Subject: Flat-bed CNC router for full sheets, with tool changer

We supply sign makers and panel shops. Their operators now cut sheets down to fit small routers and change every tool by hand. We want a CNC router that takes a whole 2000 x 3000 mm sheet of plastic, wood or composite and changes its own tools. We expect to sell 40 a year.

The tool must reach 3050 x 2050 x 150 mm and travel at 60 m/min on every axis. The spindle is to give 7.5 kW and 24,000 rpm and take the ISO 30 holders our customers own. A job uses up to seven tools, each up to 3 kg with its holder. Cutting forces reach 400 N. The bed must bear 800 kg of stacked sheets, evenly spread.

Sheets are held by the customer's pump, which draws 0.5 bar below atmosphere through a 3 inch pipe. Often only an offcut lies on the bed. Dust leaves through a 100 mm hose. The shop supplies 380 V, three-phase, 50 Hz, 11 kW at most, and air at 6.5 bar. The control cabinet, pump and extractor stand apart and are not part of this order.

The machine must work within a bay of 5.0 x 3.3 m, everything that moves included. It is set down by a 2.5 t forklift, and some shops move it every year, so it must be easy to align again.

Emergency stops must be within reach on all four sides, to EN 60204-1. A turning tool must never be released, even after a single wiring fault.

The complete machine, without the cabinet and the other separate units, should cost no more than 32,000 euros to build. How and where you have it made is up to you.

---

**What the bay and the forklift leave open**

A table that carries the sheet under a fixed bridge needs its own length plus its travel: 3000 + 3050 = 6050 mm. The bay is 5000 long, so the bed stands still and a gantry moves over it.

A solid mineral bed of 3.9 x 2.4 x 0.2 m would weigh 1.87 m³ x 2400 = 4.5 t, too much for the forklift. The base is welded from S235 instead: two sills of 203 x 102 mm tube on three leg frames, with eight bearers of 203 x 76 mm tube across them. An inner bearer carries about 1.4 kN of the 800 kg and sags 5WL³/384EI = 0.04 mm over its 1994 mm span.

Lifted whole, the machine has its centre at least 1.2 m out on forks that are rated at 0.5 m. For a move, the truck therefore raises one end at a time. A 6.35 mm lift plate, welded between the webs of each outer leg frame and flush with their lower edges, is the seat for forks and skates; the bare webs would offer them only two edges 6.35 mm wide.

**Straight guides on a welded base**

Machining 3.9 m of welded frame takes a large and costly mill. The base therefore carries two 6063 side members, 210 high, whose ground seats take a size 25 rail and a rack each. They stand on shim packs. Their M8 screws lie in a 30 mm covered slot beside the deck, so the guides can be aligned again after a move without lifting the deck.

**Driving a gantry at 60 m/min**

A 32 mm ball screw of this length whirls at about 21.9 x 28 x 10⁷ / 3500² = 500 rpm, and with a 32 mm lead it needs 1875. Racks have no such limit. With one side driven, a 400 N cut at the far end would load guide blocks 290 apart with 400 x 2240 / 290 = 3.1 kN, so both sides are driven.

Each drive has a 750 W servo, a 5:1 toothed belt and a 20-tooth, module 2 pinion. The belt costs less than a low-backlash gearbox, and the same unit serves both Y sides and X. At 60 m/min the motor turns at 1000 / 25.13 x 60 = 2387 rpm of its 3000. It gives 2.39 x 5 x 0.92 / 0.02 = 550 N rated and 1650 N peak. Eccentrics set the belt tension and the rack mesh.

The gantry, carriage and slide come to an estimated 257 kg, or 295 with the rotors' inertia. Two drives at peak stop that from 1 m/s in 295 / (2 x 3300) = 45 mm, and the run-out after the switch is 50. That leaves 5 ms for switch and controller to react; a later stop ends in the buffers. The mass is an estimate, so it and the reaction time must be measured before release; if they don't fit, Y needs a slowing switch like X's.

**A beam that is stiff and light**

The beam is a two-cell 6063 extrusion, 150 x 185 mm. The same section in steel would add about 108 kg and stretch the stop to 61 mm, into the buffers. With hinged ends, 400 N at mid-span bends it about 0.06 mm sideways; twist adds about 0.04 at the tool. Each end bears on a packer ground to the measured gap, so that the guide blocks run without side load.

**X has almost no run-out**

Between the end plates there are only 5 mm from each end of X travel to its buffer. A first switch, 57.5 mm before the end, cuts the speed to 20 m/min. The second trips 2.5 mm beyond the end. Stopping from there takes about 4.3 mm, so the carriage may touch the rubber buffer slowly. That stays open: the first switch must hold X to 10 m/min, from which it stops in 4.3 / 4 = 1.1 mm.

**Lifting 50 kg quickly**

Z has a 20 x 20 ball screw and a 1 kW servo, which reaches 60 m/min at exactly 3000 rpm. Rated force is 3.18 x 2π x 0.92 / 0.02 = 919 N. The slide weighs about 500 N, and a cutter can pull down with 400. The screw would run back without power, so the motor has a 4 N m brake, 2.5 times the 1.6 N m of the slide's weight.

The spindle is bought, with its drawbar and sensors. It sits on a plate that an eccentric swings about a dowel to square it to the bed sideways.

**Where the tools wait**

Eight 3 kg tools and their 22 kg bar on the gantry would stretch its stop to 52 mm, past the run-out. They wait in a fixed rack across the rear, which costs 230 mm of extra Y travel. Acetal forks grip the holders by their standard groove, with sprung fingers and no actuators. The gantry enters this zone only while a switch reports the dust hood raised.

The tool release valve has both its feed and its return led through the cabinet's standstill monitor, so one short circuit cannot open the drawbar.

**Holding sheets and taking away dust**

One undivided bed would leak wherever an offcut leaves it bare. Six phenolic panels, 25.4 thick, form six zones, each with its own valve into one 3 inch main. MDF spoilboards lie on top; the machine skims them and finally mills them off. At the full 0.5 bar, a 300 x 300 mm offcut is pressed down with 4.5 kN; at a friction of 0.2 that resists 900 N.

The PVC hood sinks by its own weight and rides on its brush. An air cylinder lifts it 125 mm for a tool change.

**Making 40 a year**

Plates are laser cut or milled, and sections are sawn. Dies are justified for the side members, at 312 m a year, the beam and the front cover. The 80 end hoods are sand cast, as that needs only a pattern and a core box. Rails, racks, screw, servos, spindle, valves and cable chains come from catalogues.

**Cables**

Seventeen lines run from a closed connector box on the far side, and from the air unit on it, through the Y chain. Eight go on through the X chain to the head. The near drive's lines cross in a tube behind the beam.

**Assembly and service**

The base is welded, then drilled, tapped and painted. Vacuum pipes, side members and deck follow, then end plates, beam and carriage. The drives are built on the bench and set into mesh; the Z axis, spindle, hood and cables follow, and the carriage cover, duct and spoilboards come last. Each side of the carriage cover comes off alone, and the belts are gauged through plugged windows.

**Check against the brief**

- Reach 3050 x 2050 x 150 mm: met; Y has 3280 with the rack.
- 60 m/min: met on all axes, on Z with no speed in reserve.
- Spindle 7.5 kW, 24,000 rpm, ISO 30: met by the bought unit.
- Seven tools: met, with eight pockets; a 3 kg tool bends its fork with only 29 x 44 / 2185 = 0.6 MPa.
- 400 N cutting force: met on X (550 N) and Y. On Z, weight and pull take 900 of 919 N, and a 3 kg tool brings them to 930. Holding that takes 930 x 0.02 / 2π = 2.96 N m of the motor's 3.18. Only climbing takes more, 2.96 / 0.92 = 3.22, for 150 mm at most and with a peak of 9.55 in hand; a long upward cut with such a tool is to be tested.
- 800 kg on the bed: met; even if two of the six feet bore everything, each would carry (2107 + 800) x 9.81 / 2 = 14 kN of its 20.
- Vacuum hold: to be tested, as the MDF takes part of the 0.5 bar.
- 100 mm dust hose and 3 inch pump pipe: met, by a 101.6 mm spigot with its cuff and an 88.9 mm outlet pipe.
- 380 V and air at 6.5 bar: met for the voltage and the hood; the spindle takes 380 V, the servos get 220 V from their drives in the cabinet, and the hood's cylinder lifts its 60 N or so with 0.6 x 412 = 247 N even at 6 bar. The drawbar's release pressure isn't shown; the spindle's maker must confirm it.
- 11 kW: missed at full load. The motors' rated outputs add up to 10.75 kW, so losses would exceed the limit if all ran at full load together. The controller must therefore hold all axes to 20 m/min while the spindle draws full power, a limit still to be set. At rated force they then give 3.25 / 3 = 1.08 kW, and 11 kW covers the 8.58 kW of output and 0.12 kW at 24 V at an efficiency of 79% or more; whether the machine reaches that is to be tested.
- Bay 5.0 x 3.3 m: met, 4.45 x 2.96 m with the gantry run to its buffers at both ends. The stop ropes asked for below must keep within the (3.3 - 2.96) / 2 = 0.17 m left on each side.
- 2.5 t forklift: met in weight, at 2107 kg, but missed in reach when it lifts the whole machine. The load's centre lies at least 1.2 m out on the forks, and such trucks are rated at 0.5 m, so unloading needs a larger one. Can the buyer hire one for that?
- Moves within the shop: met with the shop's own truck. It comes from the ends, as the Y chain's tray bars the far side, and raises one at a time, about 2107 / 2 = 1054 kg. The lift plates lie 470 mm in from the front cover and 413 from the rear member, and 64 above the floor, so forks up to 50 thick pass under them. Four machine skates for 2 t each, up to 110 high, and two screw clamps with soft jaws must come with the machine; they aren't in the model. The clamps grip the near Y rack before and behind the end plate and lock the gantry in the middle, as Y has no brake and it could roll down the tilted rails; with one end 60 mm up it pulls with 257 x 9.81 x 60 / 3100 = 49 N.
- Alignment after a move: met, through the slots, with 20 screws and shims from 0.05 mm.
- Stops within reach: missed at the front and at the rear, where the one button is 2.0 and 1.85 m from the far corner; each needs a second on its other half. The rear button sits on the rear member's outer face, 640 mm above the floor, as on the deck the gantry would stand over it at the tool rack. Missed along the sides, where they ride on the gantry and can be 3 m away. A rope-pull stop switch must run along each long side, outside the gantry's drives and at least 600 mm above the floor. Its cable and its posts have still to be worked out: the posts must leave room for an arm beside the passing drives, and on the far side stand beyond the Y chain. Stopping times are to be tested.
- Release of a turning tool: met for a single wiring fault, with the standstill monitor in the cabinet.
- 32,000 euros: not costed. Common drives, shimmed guides, stock sections and catalogue parts serve it, but parts, dies and work must be priced before release.

Two other weak spots remain: the short X run-out, and the bottom of Z, which has a buffer 5 mm below its travel but no switch. Z needs one that slows it ahead of that end, as a stop from full speed takes over 15 mm.

The model that follows doesn't have the stop ropes, the second buttons and the lower Z switch yet, and I hold back its release for them; the power limit can be checked on the first machine.

design.py (build123d, millimetres) builds the pieces and their assembly, and ends with product, the parts list, where each made piece names the folder of its shop programs. Its other words: bodies: what moves as one, the first standing still; joins: how the copies of a body hold; joints: a tree, each at 0 in the pose drawn; after: joints that move first; lifts_off: kept on by its weight, or free to be pulled out; stops: copies that meet at the end of a range; couples: gears, screws, belts and cables; cables: drawn only; order: each copy with the way it comes from, and how far; show: about six seconds of the product at work; prop: only held or worked on; carries: the load of its use; yearly: how many are made in a year; spec: the ratings, loads, sizes and flows of such a product; drives: what moves each axis; tools: tool points with their payload; unit: two parts of one bought reducer or screw; tolerances: datums, sizes and fits that matter, by piece. Part 1 of 6:

FILE: design.py
"""Moving-gantry CNC router with tool changer, for sheets of 2000 x 3000 mm.

x runs along the bed (the machine's Y axis), y across it (the machine's X axis), z is up.
"""

import math
from functools import cache

from build123d import *


Y_TRAVEL = (-690, 2590)  # 3050 over the bed, and 230 more to the tool rack
X_TRAVEL = (-2050, 0)
Z_TRAVEL = (-85, 65)  # the collet comes down to 5 above the bed, so a cutter that stands out 20 reaches through the spoilboard
TRIP, RUN_OUT = 4, 50
X_OVERTRAVEL, X_SLOW = 5, 60  # X has no room to run out: one switch cuts its speed to a third, and 60 later the other stops it
Z_OVERTRAVEL = (5, 30)  # the slide brakes in 15 from its switch
Y_RANGE = (Y_TRAVEL[0] - TRIP - RUN_OUT, Y_TRAVEL[1] + TRIP + RUN_OUT)
X_RANGE = (X_TRAVEL[0] - X_OVERTRAVEL, X_TRAVEL[1] + X_OVERTRAVEL)
Z_RANGE = (Z_TRAVEL[0] - Z_OVERTRAVEL[0], Z_TRAVEL[1] + Z_OVERTRAVEL[1])
HOOD_LIFT = 125

# ---- Welded base
BED_L, BED_W = 3900, 2400
SIDE_Y = BED_W / 2
LEG_X = (400, BED_L / 2, BED_L - 400)
LEG_W, LEG_TOP, LEG_FLARE, LEG_KNEE, WEB_T = 190, 370, 55, 70, 6.35
LEG_FACE_IN, LEG_FACE_LEAN = 36, 6
FOOT_Z, FOOT_L, FOOT_W, FOOT_T, FOOT_OUT, FOOT_M = 45, 200, 220, 19.05, 15, 20
LEG_Z = FOOT_Z + FOOT_T
LEG_H = LEG_TOP - LEG_Z
TIE_L, TIE_T = 1900, 6.35
FLARE_L, FLARE_H, FLARE_T, FLARE_TIP, FLARE_R, FLARE_IN = 45, 70, 7.94, 6, 80, 20
SILL_W, SILL_H, SILL_WALL, SILL_CAP_T = 203.2, 101.6, 7.94, 6.35
SILL_TOP = LEG_TOP + SILL_H
PAD_W, PAD_T, PAD_Y = 82.55, 15.875, 1090
SHIM_W, SHIM_T, SHIM_SLOT = 75, 3, 20
SIDE_BOLT_Y, SIDE_BOLT_PITCH, SIDE_BOLTS, SIDE_THREAD = 1103, 410, 10, 14.5
BEARER_W, BEARER_H, BEARER_WALL, BEARER_L = 76.2, 203.2, 6.35, 2170
DECK_Z = SILL_TOP + BEARER_H

# ---- Side members with the Y rails and racks; heights from their underside
SIDE_Z, SIDE_W, SIDE_H, SIDE_FOOT, SIDE_R = SILL_TOP + PAD_T + SHIM_T, 80, 210, 30, 12
SIDE_WALL, SIDE_INNER_WALL, SIDE_WEB_H, LAND = 12, 6, 110, 3
RELIEF_W, RELIEF_D = 1.5, 0.5  # beside each ground shoulder
Y_RAIL_H, Y_RACK_BACK_H, Y_DOG_H, Y_STOP_H = 150, 100, 24, 168
Y_RAIL_Z = SIDE_Z + Y_RAIL_H
Y_RAIL_HOLES, Y_RACK_TEETH, Y_RACK_HOLES = 63, 590, 30
Y_THREAD_POSITION, Y_THREAD_FAR = 0.7, 800  # the threads of rail and rack further than this from the middle are held to that zone by a full-length jig
SIDE_END_IN, SIDE_END_H = 25, (SIDE_WALL / 2, SIDE_WEB_H)
Y_STOP_LEG, Y_STOP_FOOT, Y_STOP_T, Y_STOP_W, Y_STOP_BOLT, Y_STOP_PITCH, Y_BUFFER_OUT = 76.2, 50.8, 12.7, 57.15, 25, 30, 48
DOG_L, DOG_W, DOG_T, DOG_PITCH = 80, 19.05, 6.35, 50

# ---- End covers
COVER_D, COVER_WALL, COVER_BEVEL, COVER_R, COVER_BOSS = 70, 4, 26, 12, 13
COVER_H = SIDE_Z + SIDE_H - LEG_TOP
COVER_SCREW_X, COVER_SCREW_H = -52, (30, 175, 280)
CAP_T, CAP_EDGE_R, CAP_SINK = 38.1, 10, 24
STOP_BUTTON_Y, STOP_BUTTON_H, STOP_BUTTON_D = -800, 240, 22  # ISO 13850: 600 or more above the floor
REAR_T, REAR_DROP = 12.7, 10

# ---- Vacuum deck in six zones
PANEL_L, PANEL_W, PANEL_T, PANEL_ROWS = 1080, 1090, 25.4, 3
SLOT_W, STRIP_LIP, STRIP_T, STRIP_LEG = SIDE_Y - SIDE_W - PANEL_W, 5, 2.5, 15  # the slot over the side members' screws, and its cover
GROOVE_PITCH, GROOVE_LINES, GROOVE_W, GROOVE_D = 100, (10, 11), 7.94, 6
COLLECTOR_W, COLLECTOR_D = 25, 12
PORT_X, DECK_SCREW_OFF, DECK_SCREW_Y, DECK_SINK = -400, 20, 350, 8.6
PANEL_X = [(k + 0.5) * PANEL_L for k in range(PANEL_ROWS)]
BEARER_X = [2 * DECK_SCREW_OFF, *[k * PANEL_L / 2 for k in range(1, 2 * PANEL_ROWS + 1)], BED_L - 2 * DECK_SCREW_OFF]
PANEL_SCREWS = [(x, y) for x in (DECK_SCREW_OFF - PANEL_L / 2, DECK_SCREW_OFF, PANEL_L / 2 - DECK_SCREW_OFF) for y in (-DECK_SCREW_Y, DECK_SCREW_Y)]
BEARER_SCREW_Y = [side * PANEL_W / 2 + y for side in (-1, 1) for y in (-DECK_SCREW_Y, DECK_SCREW_Y)]
MAIN_D, MAIN_WALL, BRANCH_D, BRANCH_WALL = 88.9, 5.49, 60.3, 3.91  # 3 and 2 inch schedule 40 pipe
MAIN_Z = LEG_TOP + MAIN_D / 2
SOCKET, SOCKET_WALL, CEMENT = 30, 6, 0.2
CROSS_ARM, VALVE_L, ELBOW_ARM, OUTLET_X = 80, 170, 70, BED_L - 20
STRAP_PITCH, STRAP_W, STRAP_T = 124, 25, 2
SPOIL_L, SPOIL_W, SPOIL_T, SPOIL_X = 1040, 2120, 15, 90
BED_Z = DECK_Z + PANEL_T + SPOIL_T
SHEET_T, SHEET_SIZE, OFFCUT_SIZE = 3, (700, 1200), (480, 850)
REAR_DECK_X, REAR_DECK_T = PANEL_ROWS * PANEL_L, 9.53
REAR_DECK_L = BED_L - REAR_DECK_X

# ---- Profile rails: width, height, screw, counterbore depth, block height, gap under the block
RAIL_25 = (23, 22, 6, 9, 36, 5.5)  # HGR25 with HGW25CA blocks
RAIL_20 = (20, 17.5, 5, 8.5, 30, 4.6)  # HGR20 with HGH20CA blocks
RAIL_PITCH = 60
CATALOGUE_HOLES = {5: (6, 9.5), 6: (7, 11)}  # hole and counterbore for each screw, as rails and racks are sold
BLOCK_25_HOLES = [(a, b) for a in (-22.5, 22.5) for b in (-28.5, 28.5)]  # along the rail, across it
BLOCK_20_HOLES = [(a, b) for a in (-18, 18) for b in (-16, 16)]
BUFFER, LARGE_BUFFER = (20, 25, 6, 10), (40, 30, 8, 12)  # diameter, height, stud and its length
SWITCH_M, SWITCH_L, SWITCH_GAP = 12, 65, 2  # M12 x 1 inductive switch

# ---- Rack and belt drive, the same on both Y sides and on X; its z is the pinion's axis, from the mounting face
MODULE, PINION_TEETH, PRESSURE_ANGLE, BACKLASH, RACK_W, RACK_HOLE_IN, RACK_SINK = 2, 20, 20, 0.03, 24, 8, 7
PINION_R, RACK_PITCH = MODULE * PINION_TEETH / 2, math.pi * MODULE
RACK_LINE, RACK_HOLE_PITCH = RACK_W - MODULE, 20 * RACK_PITCH
PLATE_T = 25.4
DRIVE_OUT = RAIL_25[4] + PLATE_T  # from the rack's seat to the drive's mounting face
PINION_Z = LAND - DRIVE_OUT
BEARING_BORE, BEARING_D, BEARING_W, BEARING_Z = 20, 42, 12, (-30, 6)  # 6004
PRESS = 0.01  # k5 journals and M7 seats
JOURNAL_D, BEARING_SEAT_D = BEARING_BORE + PRESS, BEARING_D - PRESS
INNER_LAND_D, OUTER_LAND_D, SHAFT_END, SHAFT_TAP = 26, 37, 45.5, 20
KEY_L, PULLEY_KEY, SCREW_KEY = 20, (6, 6.5, 33), (4, 3.5, 565)  # DIN 6885: width, seat from the axis, middle
KEY_W = PULLEY_KEY[0]
HOUSING_D, HOUSING_FLANGE_D, HOUSING_LIP, HOUSING_PCD, DRIVE_HOLE_D = 54, 80, 2, 67, 60
HOUSING_TOP, RETAINER_T, WASHER_D = BEARING_Z[1] + BEARING_W, 3.04, 30
BELT_PITCH, BELT_W, BELT_BACK, BELT_Z, BELT_CORD = 5, 25, 1.2, 26, 0.57  # HTD 635-5M-25
SMALL_TEETH, LARGE_TEETH, BELT_CENTRES, HUB_TOP = 22, 110, 133.8, 46
SMALL_R, LARGE_R = (teeth * BELT_PITCH / (2 * math.pi) - BELT_CORD for teeth in (SMALL_TEETH, LARGE_TEETH))
CASE_R, CASE_H, CASE_FLOOR, CASE_POCKET_R, CASE_NECK_R, LID_T = 102, 55, 10, 90.5, 26, 9.53
CASE_HEAD, CASE_CORNER_R, EAR_R, ADJUST = (38, BELT_CENTRES + 32), 20, 15, 3
ECCENTRIC_D, ECCENTRIC_L, ECCENTRIC_FLATS, ECCENTRIC_HEAD, ECCENTRIC_BORE, ECCENTRIC_PLAY = 14, 9, 19, 5, 8.2, 0.1
MESH_EARS, SLOTTED_EARS = [(-118, 25), (118, 25)], [(-95, 105), (95, 105)]
CASE_EARS = MESH_EARS + SLOTTED_EARS
LID_ECCENTRIC, LID_WINDOWS, WINDOW_D = (56, 120), [(-56, 76), (56, 76)], 25
LID_SCREW_R = (CASE_R + CASE_POCKET_R) / 2
LID_SCREWS = [(LID_SCREW_R * math.cos(math.radians(a)), LID_SCREW_R * math.sin(math.radians(a))) for a in (195, 270, 345)] + [(u, BELT_CENTRES + 10) for u in (-50, 50)]
GUARD_W, GUARD_V, GUARD_T, GUARD_BOLTS = 80, (-46, PINION_R - MODULE - 4), 25.4, [(-24, -36), (24, -36)]  # ends 4 short of the rack's teeth
SERVO_W, SERVO_SPIGOT, SERVO_PCD, SERVO_SHAFT, SERVO_SHAFT_L, SERVO_FLANGE_T = 80, 70, 90, 19, 35, 8  # 80 frame, 750 W
SERVO_L, BRAKE_SERVO_L, SERVO_PLUG, SERVO_PLUG_BACK = 140, 195, 32, (62, 20)
SERVO_TORQUE, SERVO_PEAK, SERVO_RPM, EFFICIENCY = 2.39, 7.16, 3000, 0.92
BRAKE_SERVO_TORQUE, BRAKE_SERVO_PEAK = 3.18, 9.55  # 80 frame, 1 kW: it holds the slide's 500 N and a cutter's pull of 400

# ---- Gantry; x from its middle, heights from the Y rails
GANTRY_X, Y_BLOCK_X = 1000, (-145, 145)
END_Y = SIDE_Y + RAIL_25[4]
END_HALF, END_NARROW, END_LOW, END_KNEE, END_SHOULDER, END_TOP, END_R = 210, 150, -150, -40, 115, 240, 10
PINION_H = Y_RACK_BACK_H - RACK_LINE - PINION_R - Y_RAIL_H
Y_SWITCH_X, CABLE_HOLE, CABLE_HOLE_D = 124, (160, 95), 25
END_HOOD_D, END_HOOD_FRONT, END_HOOD_BROW, END_HOOD_WALL, END_HOOD_R = 80, 160, 110, 5, 8
END_HOOD_NOTCH, END_HOOD_LIP, END_HOOD_DRAFT = (48, 90), 10, 2
END_HOOD_POSTS = [(x, h) for x in (-135, 135) for h in (0, 80)]
BROW_BUTTON = (80, 153)
BEAM_X, BEAM_H0, BEAM_D, BEAM_H, BEAM_R = 40, 310, 150, 185, 5
BEAM_WALL, BEAM_THIN, BEAM_WEB, BEAM_BOSS = 10, 8, 6, (26, 24)
PACKER_T, RAIL_PLAY = 3, 1
BEAM_END = END_Y - PACKER_T
BEAM_BOLTS = [(x, h) for x in (14, BEAM_D - 14) for h in (13, BEAM_H - 13)]
BEAM_DOWELS = [(x, BEAM_H / 2) for x in (14, BEAM_D - 14)]
SEAT_W, SEAT_T, SEAT_HOLE, SEAT_BOLT_X = 76.2, 12.7, 48, (40, BEAM_D - 40)
X_RAIL_H, X_RAIL_HOLES = (BEAM_H / 2 - 60, BEAM_H / 2 + 60), 39
X_RACK_X, X_RACK_TEETH, X_RACK_HOLES, X_LEDGE, X_SWITCH_X = 90, 350, 18, 15, 16
X_STOP_D, X_STOP_W, X_STOP_PITCH, X_BUFFER_X = 63.5, 28.575, 70, -42

# ---- Head; x from the beam's face, y from the carriage's middle, heights from the beam's underside
HEAD_Y = (X_TRAVEL[1] - X_TRAVEL[0]) / 2
CARRIAGE_W, CARRIAGE_H, X_BLOCK_Y = 280, (-15, 610), (-95, 95)
CARRIAGE_BACK = -RAIL_20[4]
CARRIAGE_FRONT = CARRIAGE_BACK - PLATE_T
CARRIAGE_MID = CARRIAGE_BACK - PLATE_T / 2
SHELF_TOP, SHELF_EAR, SHELF_BOLT_Y = BEAM_H + DRIVE_OUT, 65, (-112, -50, 50, 112)
X_PINION_X = X_RACK_X + RACK_LINE + PINION_R
GUSSET_L, GUSSET_H, GUSSET_T, GUSSET_TIP, GUSSET_Y = 110, 170, 12.7, 25, 130
GUSSET_UP, GUSSET_ALONG = (45, 145), (35, 85)
RISER_W, RISER_T, Z_RAIL_Y, Z_RAIL_HOLES, Z_RAIL_END = 31.75, 31.75, (-80, 80), 9, 20
Z_RAIL_L = (Z_RAIL_HOLES - 1) * RAIL_PITCH + 2 * Z_RAIL_END
Z_RAIL_MID, RISER_DOWELS = X_RAIL_H[0] + (Z_RAIL_HOLES - 1) * RAIL_PITCH / 2, (-210, 210)
SLIDE_W, SLIDE_H, Z_BLOCK_H = 220, (100, 490), (165, 395)
SLIDE_BACK = CARRIAGE_FRONT - RISER_T - RAIL_20[4]
SLIDE_FRONT = SLIDE_BACK - PLATE_T
SLIDE_MID = SLIDE_BACK - PLATE_T / 2
SCREW_D, SCREW_LEAD, SCREW_JOURNAL, SCREW_END_D, SUPPORT_CENTRE = 20, 20, 15, 12, 28  # 20 x 20 ball screw on BK15 and BF15
SCREW_X, SCREW_TOP, COUPLING_H = CARRIAGE_FRONT - SUPPORT_CENTRE, 578, (552, 618)
FREE_SUPPORT, FIXED_SUPPORT, SUPPORT_BOLT_Y = (130, 20, (0,)), (513.5, 27, (-7.5, 7.5)), (-27, 27)  # height, length, bolts
NUT_D, NUT_PCD, NUT_FLANGE_T, NUT_TOP, NUT_ANGLES = 36, 47, 10, 290, (45, 90, 135, 225, 270, 315)  # DIN 69051
NUT_BOLTS = [(NUT_PCD / 2 * math.cos(math.radians(a)), NUT_PCD / 2 * math.sin(math.radians(a))) for a in NUT_ANGLES]
NUT_BLOCK_D, NUT_BLOCK_W, NUT_BLOCK_H = 57, 76, 50
NUT_BLOCK_BOLTS = [(y, h) for y in (-29, 29) for h in (-12, -38)]
Z_SWITCH = (30, NUT_TOP + Z_TRAVEL[1] + TRIP)  # the nut housing is its dog
MOUNT_L, MOUNT_W, MOUNT_T, MOUNT_BOLT_Y, MOUNT_BUFFER_Y = 115, 140, 19.05, (-56, 56), 55
MOUNT_TOP = CARRIAGE_H[1] + MOUNT_T
Z_STOP_W, Z_STOP_T, Z_STOP_BOLT_Y = 57.15, 19.05, (-16, 16)
ADAPTER_W, ADAPTER_H, ADAPTER_BOLTS = 216, (SLIDE_H[0], 465), [(y, h) for y in (-95, 95) for h in (120, 285, 440)]
*CLAMP_BOLTS, TRAM_BOLT = ADAPTER_BOLTS
TRAM_PIVOT, TRAM_HOLE_D, TRAM_SINK_D, TRAM_SINK = (0, 125), 10, 18, 11
SPINDLE_W, SPINDLE_H, NOSE_H, NOSE_D, SPINDLE_BOX = 150, (65, 495), -85, 120, (55, 130, 150)
SPINDLE_X = SLIDE_FRONT - PLATE_T - SPINDLE_W / 2
SPINDLE_BOLTS, SPINDLE_PINS, SPINDLE_PORTS = [(y, h) for y in (-50, 50) for h in (125, 215, 380)], [(0, 170), (0, 380)], (-30, 0, 30)
POWER_SOCKET, SIGNAL_SOCKET = (-92, -25, 36, 75, 52, 125), (-98, 38, 24, 20, 30, 55)  # x, y, socket d and height, plug d and height
TOOL_L, CUTTER_D, CUTTER_GRIP, HOLDER_L = 105, 12, 30, 60
GAUGE_D, TAPER_L, HOLDER_FLANGE_D, HOLDER_FLANGE_Z, HOLDER_NECK_D = 31.75, 48.4, 50, (-3.2, -19.1), 40  # ISO 30
V_Z, V_ROOT_D, V_ROOT_W, V_FLANK = -11.1, 44.3, 3.75, 30  # its gripper groove, ISO 7388-1 (DIN 69871)
V_SLOPE = math.tan(math.radians(V_FLANK))

# ---- Carriage cover, dust hood and duct
SKIN_T, SKIN_R, SKIN_FRONT, SKIN_LEG, SKIN_BACK, SKIN_LOW, SKIN_TOP = 1.9, 2, -72, -31, 340, -5, 690
SKIN_SCREW_H, SKIN_SCREW_X, SKIN_SCREW_Y = (20, 195, 450, 580), (30, 322), (-100, 100)
ROOF_NOTCH, ROOF_HOLE_X, ROOF_HOLE_D, GROMMET_LIP = (34, 100), 60, 40, 3
AIR_HOLE_Y, AIR_HOLE_H = 118, 520
HOOD_TOP, HOOD_H, HOOD_ROOF, HOOD_WALL, HOOD_BACK_WALL, BRUSH_H, BRUSH_T = -65, 55, 15, 8, 19, 80, 8
HOOD_BACK, HOOD_FRONT, HOOD_NEAR, HOOD_FAR, HOOD_NOSE, HOOD_R = 88, -292, -196, 105, (-60, -190), (15, 60)  # from the spindle's axis
HOOD_RAIL_H, HOOD_RAIL_HOLES, HOOD_BLOCK_H = 225, 4, 160
HANGER_D, HANGER_W, HANGER_H, HANGER_BOLT_H = 73.025, 19.05, (-120, 200), (-88, -108)
HANGER_Y = -SLIDE_W / 2 - RAIL_20[4]
CYLINDER_Y, CYLINDER_H, CYLINDER_D, CYLINDER_L = HANGER_Y - HANGER_W / 2, 408, 28, 70 + HOOD_LIFT
PISTON_D, ROD_D, ROD_OUT, ROD_PITCH, CYLINDER_M, CYLINDER_NUT_T = 25, 10, 50, 1.25, 22, 10  # ISO 6432
CYLINDER_PORT, REED_H, ROD_THREAD, COUPLER_STUD = (-22, 24), 145, 20, 16
ROD_NUT_T = 5  # ISO 4035
PORT_D, PORT_PITCH, PORT_THREAD, PORT_FACE, PORT_BOSS = 9.728, 0.907, 6, (0, -15, 8), 14  # G1/8
ANGLE_LEG, ANGLE_T, ANGLE_W, ANGLE_BOLT_H = 63.5, 6.35, 38.1, (-52, -17)
DUCT_X, DUCT_Y, DUCT_D, DUCT_WALL = -235, -136, 101.6, 3
WYE_H, WYE_FORK, WYE_ANGLE, WYE_ARM, INLET_X, INLET_D, INLET_L, HOSE_WALL, HOSE_R = (60, 210), 170, 55, 160, -470, 76.2, 45, 4, 60
CLIP_W, CLIP_IN, CUFF_WALL, STRETCH = 12, 6, 5, 0.3
STUB_L, HOSE_END_L, STRETCH_HOSE_D = 80, 48, 110
DUCT_TOP, BEND_R, SPIGOT_END, SPIGOT_WALL, CUFF_L, CUFF_LAP = 820, 100, 210, 6.35, 120, 60
BRACKET_X, BRACKET_W, BRACKET_T, BRACKET_FOOT, BRACKET_LIP = 60, 100, 4.76, 140, 70
TIE_BAR, TIE_BAR_X, TIE_BAR_Y = 19.05, (BRACKET_X - 36, BRACKET_X + 36, SKIN_SCREW_X[1]), (-115, -75, 115)
BRACKET_FOOT_BOLTS, BRACKET_TUBE_BOLTS = [(x - BRACKET_X, y) for x in TIE_BAR_X[:2] for y in TIE_BAR_Y[:2]], (-28, 28)
BOARD_L, BOARD_W, BOARD_T, BOARD_H, BOARD_POST = 110, 80, 1.6, 510, 10
BOARD_HOLES = [(a, b) for a in (-50, 50) for b in (-35, 35)]
BOARD_PLUG_H, BOARD_PLUGS = 7, {"trunk": (-17, 27), "spindle": (26, 27), "X near": (-38, -27), "X far": (-23, -27), "Z home": (-8, -27), "hood up": (7, -27), "hood": (22, -27), "release": (37, -27)}
VALVES_H, VALVES_W, VALVES_BOLT_Y, VALVES_BASE_T, VALVE_Y, VALVE_OUT, REGULATOR_Y = 400, 124, (-52, 52), 20, (-28, -4), 52, 26

# ---- Cable chains and their trays
CHAIN_H, CHAIN_R, CHAIN_SIDE, CHAIN_STEP, CHAIN_LEG, CHAIN_END_L, CHAIN_BASE_T, CHAIN_PLAY = 38, 110, 8, 30, 3, 60, 4, 0.8
TRAY_H, TRAY_WALL, TRAY_SCREW_PITCH, ARM_W, ARM_R = 38.1, 4.76, 70, 60, 9
Y_TRAY_W, Y_TRAY_X, Y_TRAY_Y, Y_TRAY_Z, Y_ARM_X = 177.8, (150, 2680), 1351, 116, (620, 1460, 2300)
Y_ARM_W, Y_ARM_T, Y_ARM_R, Y_ARM_TOP, Y_BEND_X, Y_FIXED_X, Y_MOVING_X = 80, 9.53, 14, 440, 650, 2230, 78
Y_CHAIN_Z = Y_TRAY_Z + TRAY_WALL + CHAIN_H / 2
TOW_T, TOW_W, TOW_BOLT_H = 6.35, 66, (-135, -112)
X_TRAY_W, X_TRAY_Y, X_TRAY_X, X_ARM_Y, X_ARM_T, X_ARM_BOLT_H = 127, (-1300, 1285), 248, (-1000, 60, 1000), 6.35, 62
X_BEND_Y, X_FIXED_Y = -230, 0
X_CHAIN_H = SHELF_TOP + CHAIN_H / 2 - 2 * CHAIN_R
X_TRAY_H = X_CHAIN_H - CHAIN_H / 2 - TRAY_WALL
FIELD_TRAY_W, FIELD_TRAY_X, FIELD_TRAY_Y = 101.6, (10, 3600), 880
MAST_W, MAST_D, MAST_H, MAST_BAR_W, MAST_BAR_T, MAST_BAR_H, MAST_BAR_PITCH = 127, 50.8, (-215, 265), 50.8, 12.7, 87, 24
MAST_X = END_HALF + MAST_BAR_T + MAST_D / 2
CONDUIT_W, CONDUIT_D, CONDUIT_H, CONDUIT_Y, CONDUIT_SCREW_Y, TUBE_WALL, KEY_HOLE_D = 38.1, 25.4, 120, (-1120, 1285), (-990, 90, 1170), 3.175, 12
TUBE_SCREW_HOLE = 7  # ISO 273 coarse for M6, as the conduit's screws stand far apart
LINER_T, LINER_L, LINER_GRIP = 1, 12, 0.1
BOX_L, BOX_HALF, BOX_H, BOX_END_T, BOX_LID_T, GASKET_T, BOX_SCREW_X, BOX_SCREW_Y = 190, 83.5, 200, 7.94, 3.04, 2, (-160, -30), (-60, 60)
CONNECTOR_H = {"Power": 40, "Encoder": 100, "Control": 160}
CONNECTOR_CUT, CONNECTOR_BOLTS = (86, 35), [(a, b) for a in (-51.5, 51.5) for b in (-16, 16)]  # Han 16 B
ENTRY_SIZE, ENTRY_T, ENTRY_CUT, ENTRY_BOLTS = (147, 58), 14, (112, 36), [(a, b) for a in (-65, 65) for b in (-16, 16)]  # size 24 B
AIR_UNIT_X, AIR_UNIT_H, AIR_UNIT_PITCH = -95, 130, 104
BASE_EARTH_H, GANTRY_EARTH, HEAD_EARTH, LUG_T, LUG_L = 55, (165, -60), (-90, 365), 1, 20

# ---- Tool rack
POCKETS, POCKET_PITCH, POCKET_DROP, DOCK_Y = 8, 260, 45, Y_TRAVEL[1] - 10
POCKET_X = GANTRY_X + BEAM_X + SPINDLE_X + DOCK_Y
GAUGE_Z = Y_RAIL_Z + BEAM_H0 + NOSE_H - POCKET_DROP
FORK_T, FORK_W, FORK_TIP, FORK_TAIL, FORK_BOLT_X, FORK_BOLT_Y, FORK_CLAMP_T = 15.88, 68, 26, 98, 73, (-18, 18), 3.04
RIB_R, RIB_TIP, RIB_FLANK, RIB_DEPTH = V_ROOT_D / 2 + 0.05, 3.4, 3.3, 3.8
CATCH, CATCH_R, CATCH_RAMP, FINGER_W, SLIT_W, SLIT_X = 2.5, 5, 30, 8, 8, (4, 48)  # a holder goes in and out with about 50 N
FORK_Z = GAUGE_Z + V_Z + V_ROOT_W / 2 + (RIB_R - V_ROOT_D / 2) * V_SLOPE - RIB_TIP / 2 - FORK_T / 2  # the holder hangs on the rib's upper flank
BAR_W, BAR_H, BAR_L, BAR_BOLT_H = 50.8, 76.2, 2120, (-18, -58)
CHEEK_T, CHEEK_FRONT, CHEEK_TOP, CHEEK_BACK, CHEEK_BOLT_X = 19.05, -32, 40, 110, (0, 80)
CHEEK_H = FORK_Z - DECK_Z - REAR_DECK_T + 8
SETTER_AT, SETTER_PITCH, SETTER_CABLE, GLAND_M = (3280, 1020), 56, 60, 12
STATION_AT, STATION_W, STATION_H, STATION_PITCH = (650, 150), 66, 52, 82  # y and height on the rear member, beside the pump's hose and a truck's carriage

# ---- Metric screws: pitch, tap drill, clearance hole, counterbore
THREADS = {3: (0.5, 2.5, 3.4, 6.5), 4: (0.7, 3.3, 4.5, 8), 5: (0.8, 4.2, 5.5, 10), 6: (1, 5, 6.6, 11), 8: (1.25, 6.8, 9, 15), 10: (1.5, 8.5, 11, 18)}
LEAD_IN, FIT = 0.5, 0.03
EDGE_BREAK = 0.4  # on cut edges that a hand meets
DOWEL_D, DOWEL_L, DOWEL_OUT = 6, 30, 12  # ISO 2338, and how far it stands out
DOWEL_SLOT, DOWEL_SLOT_DEPTH = 3, DOWEL_OUT + 1  # the second dowel of a pair stands in a slot that is so much longer than wide
CASE_WASHER, DECK_WASHER, WASHER_T = (8.4, 16), (6.4, 18), 1.6  # ISO 7089 M8, ISO 7093 M6

X, Y, Z = Vector(1, 0, 0), Vector(0, 1, 0), Vector(0, 0, 1)
ABOVE, BELOW = (Align.CENTER, Align.CENTER, Align.MIN), (Align.CENTER, Align.CENTER, Align.MAX)


# ---------------------------------------------------------------- Features


def row(count, pitch):
    """Evenly spaced places about 0."""
    return [(k - (count - 1) / 2) * pitch for k in range(count)]


def ring(pcd, count=4):
    """Places on a bolt circle, half a step off the x axis."""
    return [(pcd / 2 * math.cos(a), pcd / 2 * math.sin(a)) for a in ((k + 0.5) * 2 * math.pi / count for k in range(count))]


def facing(point, way):
    return Location(Plane(origin=point, z_dir=way))


def drill(points, way, d, depth):
    """Holes into the face that looks along way; a thread that runs through has its major diameter."""
    with Locations(*[facing(point, way) for point in points]):
        Cylinder(d / 2, depth, align=BELOW, mode=Mode.SUBTRACT)


def tap(points, way, m, depth):
    """Blind threads, drilled three pitches deeper."""
    drill(points, way, m, depth)
    drill(points, way, THREADS[m][1], depth + 3 * THREADS[m][0])


def clear(points, way, m, depth):
    drill(points, way, THREADS[m][2], depth)


def counterbore(points, way, m, depth, sink=None):
    """For ISO 4762 heads, 1 below the face."""
    clear(points, way, m, depth)
    drill(points, way, THREADS[m][3], sink or m + 1)


def lead_in(points, way, d, size=LEAD_IN):
    with Locations(*[facing(point, way) for point in points]):
        Cone(d / 2, d / 2 + size, size, align=BELOW, mode=Mode.SUBTRACT)


def countersink(points, way, m, depth):
    """For ISO 10642 heads."""
    clear(points, way, m, depth)
    lead_in(points, way, THREADS[m][2], (2.24 * m - THREADS[m][2]) / 2)


def sold_holes(points, m, depth, sink):
    """The screw holes of a rail or a rack."""
    for d, deep in zip(CATALOGUE_HOLES[m], (depth, sink)):
        drill(points, Z, d, deep)


def break_edges(part, way):
    """Chamfers the rims of the two faces that lie furthest apart along way: a plate's sides, or a section's ends."""
    faces = part.faces().sort_by(Axis((0, 0, 0), way))
    chamfer([*faces[0].outer_wire().edges(), *faces[-1].outer_wire().edges()], EDGE_BREAK)


def block(x, y, z, mode=Mode.ADD):
    """A box between pairs of coordinates."""
    with Locations((sum(x) / 2, sum(y) / 2, sum(z) / 2)):
        Box(abs(x[1] - x[0]), abs(y[1] - y[0]), abs(z[1] - z[0]), mode=mode)


def stud(points, way, d, length):
    with Locations(*[facing(point, way) for point in points]):
        Cylinder(d / 2, length, align=ABOVE)


def outline(plane, corners, radius=0):
    """A sketch through corners, all rounded by radius."""
    with BuildSketch(plane) as sketch:
        Polygon(*corners, align=None)
        if radius:
            fillet(sketch.vertices(), radius)
    return sketch.sketch


def turned(corners):
    """Revolves (radius, z) corners about z."""
    revolve(outline(Plane.XZ, corners), Axis.Z)


def mirrored(half):
    """A whole outline from its right half."""
    return [*half, *[(-a, b) for a, b in reversed(half)]]


def wrapped(circles, z=0):
    """A sketch stretched round (x, y, radius) circles, which are listed anticlockwise."""
    normals = [math.atan2(q[1] - p[1], q[0] - p[0]) - math.acos((p[2] - q[2]) / math.dist(p[:2], q[:2])) for p, q in zip(circles, circles[1:] + circles[:1])]
    rim = lambda c, a: (c[0] + c[2] * math.cos(a), c[1] + c[2] * math.sin(a))
    with BuildSketch(Plane.XY.offset(z)) as sketch:
        with BuildLine():
            for k, circle in enumerate(circles):
                arrive, leave = normals[k - 1], normals[k]
                ThreePointArc(rim(circle, arrive), rim(circle, arrive + (leave - arrive) % (2 * math.pi) / 2), rim(circle, leave))
                Line(rim(circle, leave), rim(circles[(k + 1) % len(circles)], leave))
        make_face()
    return sketch.sketch


def folded(plane, corners, thickness, radius):
    """The section of a bent sheet, from the corners of its middle line and the inner radius."""
    with BuildSketch(plane) as sketch:
        with BuildLine():
            FilletPolyline(*corners, radius=radius + thickness / 2)
        trace(line_width=thickness)
    return sketch.sketch


def box_section(plane, w, h, wall):
    with BuildSketch(plane) as sketch:
        RectangleRounded(w, h, 2 * wall)
        RectangleRounded(w - 2 * wall, h - 2 * wall, wall, mode=Mode.SUBTRACT)
    return sketch.sketch


def slots(spots, width, length, angle=0, plane=Plane.XY):
    with BuildSketch(plane) as sketch:
        with Locations(*spots):
            SlotCenterToCenter(length, width, rotation=angle)
    return sketch.sketch


def dowel_slots(spots, sunk=0, wider=0):
    """Upright slots at (y, height) on a plate's front, or so far under it."""
    return slots(spots, DOWEL_D + FIT + 2 * wider, DOWEL_SLOT, 90, Plane.YZ.offset(sunk - PLATE_T))


def dowel_seats(rounds, slotted):
    """In a plate's front, a reamed hole places a piece by one dowel, and a slot aligns it by the other, whatever their distance."""
    mouths = [(-PLATE_T, y, h) for y, h in rounds]
    drill(mouths, -X, DOWEL_D, PLATE_T)
    lead_in(mouths, -X, DOWEL_D)
    extrude(dowel_slots(slotted), DOWEL_SLOT_DEPTH, dir=X, mode=Mode.SUBTRACT)
    for spot in slotted:
        loft([dowel_slots([spot], wider=LEAD_IN), dowel_slots([spot], LEAD_IN)], ruled=True, mode=Mode.SUBTRACT)


def key_outline(width, seat, middle):
    with BuildSketch(Plane.YZ.offset(seat)) as sketch:
        with Locations((0, middle)):
            SlotOverall(KEY_L, width, rotation=90)
    return sketch.sketch


def pipe(d, wall, length):
    with BuildPart() as part:
        with BuildSketch():
            Circle(d / 2)
            Circle(d / 2 - wall, mode=Mode.SUBTRACT)
        extrude(amount=length)
    return part.part


# ---------------------------------------------------------------- Welded base


def make_leg_web():
    with BuildPart() as part:
        extrude(outline(Plane.YZ, mirrored([(SIDE_Y + LEG_FLARE, 0), (SIDE_Y + LEG_FLARE, LEG_KNEE), (SIDE_Y, LEG_H)])), WEB_T / 2, both=True)
        break_edges(part, X)
    return part.part


def make_leg_face():
    lean = math.radians(LEG_FACE_LEAN)
    with BuildPart() as part:
        with BuildSketch(Plane.XZ):
            Rectangle(LEG_W - 2 * WEB_T, (LEG_H - WEB_T * math.sin(lean)) / math.cos(lean))
        extrude(amount=WEB_T / 2, both=True)
    return part.part


def make_leg_tie():
    with BuildPart() as part:
        with BuildSketch():
            Rectangle(LEG_W - 2 * WEB_T, TIE_L)
        extrude(amount=-TIE_T)
        drill([(0, y, 0) for y in row(2, STRAP_PITCH)], Z, 6, TIE_T)
        drill([(0, FIELD_TRAY_Y + y, 0) for y in row(2, TRAY_SCREW_PITCH)], Z, 5, TIE_T)
    return part.part


def make_lift_plate():
    """Lies between an outer leg's webs, flush with their lower edges, as a seat for forks and skates."""
    with BuildPart() as part:
        with BuildSketch():
            Rectangle(LEG_W - 2 * WEB_T, TIE_L)
        extrude(amount=TIE_T)
    return part.part


def make_foot_plate():
    """Its origin is the levelling foot's thread."""
    with BuildPart() as part:
        with BuildSketch():
            with Locations((0, LEG_FLARE - FOOT_OUT - FOOT_W / 2)):
                RectangleRounded(FOOT_L, FOOT_W, 4)
        extrude(amount=FOOT_T)
        drill([(0, 0, FOOT_T)], Z, FOOT_M, FOOT_T)
    return part.part


def make_leg_flare():
    with BuildPart() as part:
        with BuildSketch(Plane.XZ):
            with BuildLine():
                Polyline((FLARE_TIP, -FLARE_H), (0, -FLARE_H), (0, 0), (FLARE_L, 0), (FLARE_L, -FLARE_TIP))
                RadiusArc((FLARE_L, -FLARE_TIP), (FLARE_TIP, -FLARE_H), -FLARE_R)
            make_face()
        extrude(amount=FLARE_T / 2, both=True)
    return part.part


def make_sill():
    with BuildPart() as part:
        extrude(box_section(Plane.YZ, SILL_W, SILL_H, SILL_WALL), BED_L - SILL_CAP_T, dir=X)
    return part.part


def make_sill_cap():
    with BuildPart() as part:
        with BuildSketch(Plane.YZ):
            RectangleRounded(SILL_W - SILL_WALL, SILL_H - SILL_WALL, 1.5 * SILL_WALL)
        extrude(amount=SILL_CAP_T)
    return part.part


def make_side_pad():
    """Its threads are blind, as the sill lies under them."""
    with BuildPart() as part:
        block((-BED_L / 2, BED_L / 2), (0, PAD_W), (0, PAD_T))
        tap([(x, SIDE_BOLT_Y - PAD_Y, PAD_T) for x in row(SIDE_BOLTS, SIDE_BOLT_PITCH)], Z, 8, SIDE_THREAD)
    return part.part


def make_bearer():
    with BuildPart() as part:
        extrude(box_section(Plane.XZ, BEARER_W, BEARER_H, BEARER_WALL), BEARER_L / 2, both=True)
        drill([(x, y, BEARER_H / 2) for x in (-DECK_SCREW_OFF, DECK_SCREW_OFF) for y in BEARER_SCREW_Y], Z, 6, BEARER_WALL)
    return part.part


def make_tray_hanger():
    """Hangs from the far sill; the Y chain's tray lies on z = 0."""
    t, tray = Y_ARM_T, Y_TRAY_Y - SIDE_Y
    with BuildPart() as part:
        extrude(folded(Plane.YZ, [(t / 2, Y_ARM_TOP - Y_TRAY_Z), (t / 2, -t / 2), (tray + Y_TRAY_W / 2, -t / 2)], t, Y_ARM_R), Y_ARM_W / 2, both=True)
        break_edges(part, X)
        drill([(0, tray + y, 0) for y in row(2, TRAY_SCREW_PITCH)], Z, 5, t)
        drill([(0, t, BASE_EARTH_H)], Y, 6, t)
    return part.part


# ---------------------------------------------------------------- Table

Y_STOP_X = BED_L / 2 - (GANTRY_X + Y_RANGE[0] - END_HALF - LARGE_BUFFER[1])
Y_DOG_X = [Y_SWITCH_X + way * ((Y_TRAVEL[1] - Y_TRAVEL[0]) / 2 + TRIP + DOG_L / 2) for way in (-1, 1)]
Y_RAIL_SCREWS = [(x, 0, Y_RAIL_H) for x in row(Y_RAIL_HOLES, RAIL_PITCH)]
Y_RACK_SCREWS = [(x, 0, Y_RACK_BACK_H - RACK_HOLE_IN) for x in row(Y_RACK_HOLES, RACK_HOLE_PITCH)]
Y_STOP_SCREWS = [(end * (Y_STOP_X - Y_STOP_BOLT), 0, Y_STOP_H + h) for end in (-1, 1) for h in row(2, Y_STOP_PITCH)]
Y_DOG_SCREWS = [(x + dx, 0, Y_DOG_H) for x in Y_DOG_X for dx in row(2, DOG_PITCH)]
SIDE_SCREWS = [(x, SIDE_BOLT_Y - SIDE_Y, SIDE_WALL) for x in row(SIDE_BOLTS, SIDE_BOLT_PITCH)]


def make_side_member():
    """Extrusion; y = 0 is its outer face. The rail lies on the land, and the rack bears up against it."""
    rail_seat = Y_RAIL_H - RAIL_25[0] / 2
    with BuildPart() as part:
        with BuildSketch(Plane.YZ) as section:
            Polygon((-SIDE_W - SIDE_FOOT, 0), (0, 0), (0, Y_RACK_BACK_H), (LAND, Y_RACK_BACK_H), (LAND, rail_seat), (0, rail_seat), (0, SIDE_H),
                    (-SIDE_W, SIDE_H), (-SIDE_W, SIDE_WALL), (-SIDE_W - SIDE_FOOT, SIDE_WALL), align=None)
            fillet(section.vertices().group_by(Axis.Y)[-1].sort_by(Axis.X)[-1], SIDE_R)
            with Locations((0, rail_seat + RELIEF_W / 2), (0, Y_RACK_BACK_H - RELIEF_W / 2)):
                Rectangle(RELIEF_D, RELIEF_W, align=(Align.MAX, Align.CENTER), mode=Mode.SUBTRACT)
            for low, high in ((SIDE_WALL, SIDE_WEB_H - SIDE_WALL / 2), (SIDE_WEB_H + SIDE_WALL / 2, SIDE_H - SIDE_WALL)):
                with Locations(((SIDE_INNER_WALL - SIDE_W - SIDE_WALL) / 2, (low + high) / 2)):
                    RectangleRounded(SIDE_W - SIDE_WALL - SIDE_INNER_WALL, high - low, 5, mode=Mode.SUBTRACT)
        extrude(amount=BED_L / 2, both=True)
        break_edges(part, X)
        drill(Y_RAIL_SCREWS + Y_RACK_SCREWS, Y, 6, SIDE_WALL)
        drill(Y_STOP_SCREWS, Y, 10, SIDE_WALL)
        drill(Y_DOG_SCREWS, Y, 5, SIDE_WALL)
        clear(SIDE_SCREWS, Z, 8, SIDE_WALL)
        for end in (-1, 1):
            tap([(end * BED_L / 2, -SIDE_END_IN, h) for h in SIDE_END_H], X * end, 6, 17)
    return part.part


def make_y_stop():
    """Angle; x = 0 is the face under the buffer, and its foot points at the gantry."""
    t, toe = Y_STOP_T, Y_STOP_FOOT - Y_STOP_T
    with BuildPart() as part:
        extrude(outline(Plane.XY, [(-t, 0), (toe, 0), (toe, t), (0, t), (0, Y_STOP_LEG), (-t, Y_STOP_LEG)]), Y_STOP_W / 2, both=True)
        clear([(Y_STOP_BOLT, t, h) for h in row(2, Y_STOP_PITCH)], Y, 10, t)
        drill([(0, Y_BUFFER_OUT, 0)], X, LARGE_BUFFER[2], t)
    return part.part


def make_switch_dog():
    with BuildPart() as part:
        Box(DOG_L, DOG_W, DOG_T, align=ABOVE)
        countersink([(x, 0, DOG_T) for x in row(2, DOG_PITCH)], Z, 5, DOG_T)
    return part.part


def cover_corners(inset=0, back=0):
    bevel = COVER_BEVEL - inset * (2 - math.sqrt(2))
    front, top = inset - COVER_D, COVER_H - inset
    return [(back, inset), (back, top), (front + bevel, top), (front, top - bevel), (front, inset)]


def make_front_cover():
    """Extrusion, open toward the table, with three screw bosses."""
    half = SIDE_Y - CAP_T
    with BuildPart() as part:
        with BuildSketch(Plane.XZ) as section:
            Polygon(*cover_corners(), align=None)
            fillet(section.vertices().filter_by(lambda v: v.X < 0), COVER_R)
            add(outline(Plane.XY, cover_corners(COVER_WALL, COVER_D), COVER_R - COVER_WALL), mode=Mode.SUBTRACT)
            with Locations(*[(COVER_SCREW_X, h) for h in COVER_SCREW_H]):
                Circle(COVER_BOSS / 2)
                Rectangle(COVER_D + COVER_SCREW_X, COVER_WALL, align=(Align.MAX, Align.CENTER))
        extrude(amount=half, both=True)
        for side in (-1, 1):
            tap([(COVER_SCREW_X, side * half, h) for h in COVER_SCREW_H], Y * side, 6, 16)
        drill([(-COVER_D, STOP_BUTTON_Y, STOP_BUTTON_H)], -X, STOP_BUTTON_D + 0.5, COVER_WALL)
    return part.part


def make_corner_cap(side):
    """y = 0 is the face on the cover's end."""
    with BuildPart() as part:
        extrude(outline(Plane.XZ, cover_corners(), COVER_R), CAP_T, dir=Y * side)
        fillet(part.faces().sort_by(Axis((0, 0, 0), Y * side))[-1].edges(), CAP_EDGE_R)
        counterbore([(COVER_SCREW_X, side * CAP_T, h) for h in COVER_SCREW_H], Y * side, 6, CAP_T)
        counterbore([(-COVER_D, side * (CAP_T - SIDE_END_IN), SIDE_Z + h - LEG_TOP) for h in SIDE_END_H], -X, 6, COVER_D, CAP_SINK)
    return part.part


def make_near_cap():
    return make_corner_cap(-1)


def make_far_cap():
    return make_corner_cap(1)


REAR_SCREWS = [(REAR_T, side * (SIDE_Y - SIDE_END_IN), h) for side in (-1, 1) for h in SIDE_END_H]
STATION_SCREWS = [(REAR_T, STATION_AT[0] + y, STATION_AT[1]) for y in row(2, STATION_PITCH)]


def make_rear_member():
    with BuildPart() as part:
        extrude(outline(Plane.YZ, mirrored([(SIDE_Y, -REAR_DROP), (SIDE_Y, SIDE_H)]), SIDE_R), REAR_T, dir=X)
        break_edges(part, X)
        clear(REAR_SCREWS, X, 6, REAR_T)
        drill(STATION_SCREWS, X, 5, REAR_T)
    return part.part


def collector():
    with BuildSketch(Plane(origin=(PORT_X, 0, PANEL_T))) as sketch:
        SlotCenterToCenter((GROOVE_LINES[1] - 1) * GROOVE_PITCH, COLLECTOR_W, rotation=90)
    return sketch.sketch


def make_deck_panel():
    """One vacuum zone: a grid of grooves, and a collector across them that leads to its port."""
    pads = [lines - 1 for lines in GROOVE_LINES]
    with BuildPart() as part:
        Box(PANEL_L, PANEL_W, PANEL_T, align=ABOVE)
        with BuildSketch(Plane(origin=(PORT_X + pads[0] * GROOVE_PITCH / 2, 0, PANEL_T))):
            RectangleRounded(*[count * GROOVE_PITCH + GROOVE_W for count in pads], GROOVE_W / 2)
            with GridLocations(GROOVE_PITCH, GROOVE_PITCH, *pads):
                Rectangle(GROOVE_PITCH - GROOVE_W, GROOVE_PITCH - GROOVE_W, mode=Mode.SUBTRACT)
        extrude(amount=-GROOVE_D, mode=Mode.SUBTRACT)
        extrude(collector(), -COLLECTOR_D, mode=Mode.SUBTRACT)
        drill([(PORT_X, 0, PANEL_T)], Z, BRANCH_D + CEMENT, PANEL_T)
        clear([(x, y, PANEL_T) for x, y in PANEL_SCREWS], Z, 6, PANEL_T)
        drill([(x, y, PANEL_T) for x, y in PANEL_SCREWS], Z, DECK_WASHER[1] + 1, DECK_SINK)
    return part.part


def make_spoilboard():
    with BuildPart() as part:
        Box(SPOIL_L, SPOIL_W, SPOIL_T, align=ABOVE)
    return part.part


BAR_X = POCKET_X + FORK_BOLT_X
REAR_DECK_SCREWS = [(x, y, REAR_DECK_T) for x in (DECK_SCREW_OFF, REAR_DECK_L - DECK_SCREW_OFF) for y in BEARER_SCREW_Y]
CHEEK_SCREWS = [(BAR_X + x - REAR_DECK_X, y, 0) for x in CHEEK_BOLT_X for y in row(2, BAR_L + CHEEK_T)]
SETTER_SCREWS = [(SETTER_AT[0] - REAR_DECK_X, SETTER_AT[1] + y, REAR_DECK_T) for y in row(2, SETTER_PITCH)]
GLANDS = [(SETTER_AT[0] + SETTER_CABLE, SETTER_AT[1])]


def make_rear_deck():
    with BuildPart() as part:
        block((0, REAR_DECK_L), (-PANEL_W, PANEL_W), (0, REAR_DECK_T))
        break_edges(part, Z)
        clear(REAR_DECK_SCREWS, Z, 6, REAR_DECK_T)
        clear(CHEEK_SCREWS, -Z, 8, REAR_DECK_T)
        drill(SETTER_SCREWS, Z, 5, REAR_DECK_T)
        drill([(x - REAR_DECK_X, y, REAR_DECK_T) for x, y in GLANDS], Z, GLAND_M, REAR_DECK_T)
    return part.part


# ---------------------------------------------------------------- Vacuum pipes

PORTS_X = [x + PORT_X for x in PANEL_X]
SEAT_IN, ELBOW_IN = CROSS_ARM - SOCKET, ELBOW_ARM - SOCKET
BRANCH_Y = SEAT_IN + VALVE_L - SOCKET


def make_main_pipe():
    return pipe(MAIN_D, MAIN_WALL, PANEL_L - 2 * SEAT_IN)


def make_outlet_pipe():
    return pipe(MAIN_D, MAIN_WALL, OUTLET_X - PORTS_X[-1] - SEAT_IN)


def make_branch_pipe():
    return pipe(BRANCH_D, BRANCH_WALL, PANEL_W / 2 - ELBOW_IN - BRANCH_Y)


def make_riser_pipe():
    return pipe(BRANCH_D, BRANCH_WALL, DECK_Z + PANEL_T - COLLECTOR_D - MAIN_Z - ELBOW_IN)


# ---------------------------------------------------------------- Tool rack

FORK_SCREWS = [(0, y + dy, 0) for y in row(POCKETS, POCKET_PITCH) for dy in FORK_BOLT_Y]


def make_rack_bar():
    with BuildPart() as part:
        Box(BAR_W, BAR_L, BAR_H, align=BELOW)
        tap(FORK_SCREWS, Z, 6, 14)
        for side in (-1, 1):
            tap([(0, side * BAR_L / 2, h) for h in BAR_BOLT_H], Y * side, 8, 18)
    return part.part


def make_rack_cheek():
    with BuildPart() as part:
        extrude(outline(Plane.XZ, [(CHEEK_FRONT, 0), (CHEEK_BACK, 0), (CHEEK_BACK, 30), (CHEEK_TOP, CHEEK_H), (CHEEK_FRONT, CHEEK_H)], 4), CHEEK_T / 2, both=True)
        clear([(0, CHEEK_T / 2, FORK_Z - DECK_Z - REAR_DECK_T + h) for h in BAR_BOLT_H], Y, 8, CHEEK_T)
        tap([(x, 0, 0) for x in CHEEK_BOLT_X], -Z, 8, 18)
    return part.part

def fork_mouth(wider=0, z=0):
    """The seat, its two catches and their ramps, along the rib's edge or so much further out."""
    seat, catch, ramp = RIB_R + wider, CATCH_R - wider, math.radians(CATCH_RAMP)
    wrap = math.acos(1 - CATCH / (RIB_R + CATCH_R))
    centre = Vector(-math.sin(wrap), math.cos(wrap)) * (RIB_R + CATCH_R)
    start, crest, end = (centre + Vector(math.sin(a), -math.cos(a)) * catch for a in (wrap, 0, -ramp))
    outer, flip = end + Vector(-math.cos(ramp), math.sin(ramp)) * FORK_TIP, lambda p: Vector(p.X, -p.Y)
    with BuildSketch(Plane.XY.offset(z)) as sketch:
        with BuildLine():
            ThreePointArc(flip(start), (seat, 0), start)
            for hand in (Vector, flip):
                ThreePointArc(hand(start), hand(crest), hand(end))
                ramp_line = Line(hand(end), hand(outer))
            TangentArc(flip(outer), outer, tangent=ramp_line % 1)
        make_face()
    return sketch.sketch


def make_tool_fork():
    """Its V rib enters the holder's groove, and two long fingers spring over it; its origin is the holder's axis."""
    middle, root = FORK_T / 2, RIB_TIP / 2 + RIB_FLANK * V_SLOPE
    with BuildPart() as part:
        with BuildSketch():
            with Locations(((FORK_TAIL - FORK_TIP) / 2, 0)):
                RectangleRounded(FORK_TAIL + FORK_TIP, FORK_W, 2)
        extrude(amount=FORK_T)
        extrude(fork_mouth(), FORK_T, dir=Z, mode=Mode.SUBTRACT)
        for way in (-1, 1):
            extrude(fork_mouth(RIB_DEPTH, middle + way * root), middle - root, dir=Z * way, mode=Mode.SUBTRACT)
            loft([fork_mouth(0, middle + way * RIB_TIP / 2), fork_mouth(RIB_FLANK, middle + way * root)], ruled=True, mode=Mode.SUBTRACT)
        extrude(slots([(sum(SLIT_X) / 2, y) for y in row(2, FORK_W - 2 * FINGER_W - SLIT_W)], SLIT_W, SLIT_X[1] - SLIT_X[0] - SLIT_W), FORK_T, mode=Mode.SUBTRACT)
        clear([(FORK_BOLT_X, y, FORK_T) for y in FORK_BOLT_Y], Z, 6, FORK_T)
    return part.part


def make_fork_clamp():
    """Spreads the screws' force over the fork's tail."""
    with BuildPart() as part:
        with BuildSketch():
            RectangleRounded(BAR_W - 8, FORK_W - 4, 4)
        extrude(amount=FORK_CLAMP_T)
        clear([(0, y, FORK_CLAMP_T) for y in FORK_BOLT_Y], Z, 6, FORK_CLAMP_T)
    return part.part


# ---------------------------------------------------------------- Gantry

Y_BLOCK_SCREWS = [(x + a, b) for x in Y_BLOCK_X for a, b in BLOCK_25_HOLES]
TOW_SCREWS = [(Y_MOVING_X + x, h) for x in row(2, TOW_W - 26) for h in TOW_BOLT_H]
X_STOP_Y = HEAD_Y + X_OVERTRAVEL + CARRIAGE_W / 2 + SKIN_T + LARGE_BUFFER[1] + X_STOP_W / 2
X_SWITCH_Y = row(2, X_SLOW)
X_DOG_Y = HEAD_Y + X_OVERTRAVEL / 2 - X_SLOW / 2 + DOG_L / 2
X_RAIL_SCREWS = [(0, y, h) for h in X_RAIL_H for y in row(X_RAIL_HOLES, RAIL_PITCH)]
X_RACK_SCREWS = [(X_RACK_X + RACK_HOLE_IN, y, BEAM_H) for y in row(X_RACK_HOLES, RACK_HOLE_PITCH)]
X_STOP_SCREWS = [(-LAND, y, BEAM_H / 2 + h) for y in (-X_STOP_Y, X_STOP_Y) for h in row(2, X_STOP_PITCH)]
X_DOG_SCREWS = [(X_SWITCH_X, y + dy, BEAM_H) for y in (-X_DOG_Y, X_DOG_Y) for dy in row(2, DOG_PITCH)]
X_ARM_SCREWS = [(BEAM_D, y + dy, X_ARM_BOLT_H) for y in X_ARM_Y for dy in row(2, ARM_W / 2)]
SEAT_SCREWS = [(x, side * (END_Y - SEAT_HOLE), 0) for side in (-1, 1) for x, _ in BEAM_DOWELS]
CONDUIT_SCREWS = [(BEAM_D, y, CONDUIT_H) for y in CONDUIT_SCREW_Y]
MAST_BAR_SCREWS = [(END_HALF, PLATE_T / 2, MAST_BAR_H + h) for h in row(2, MAST_BAR_PITCH)]
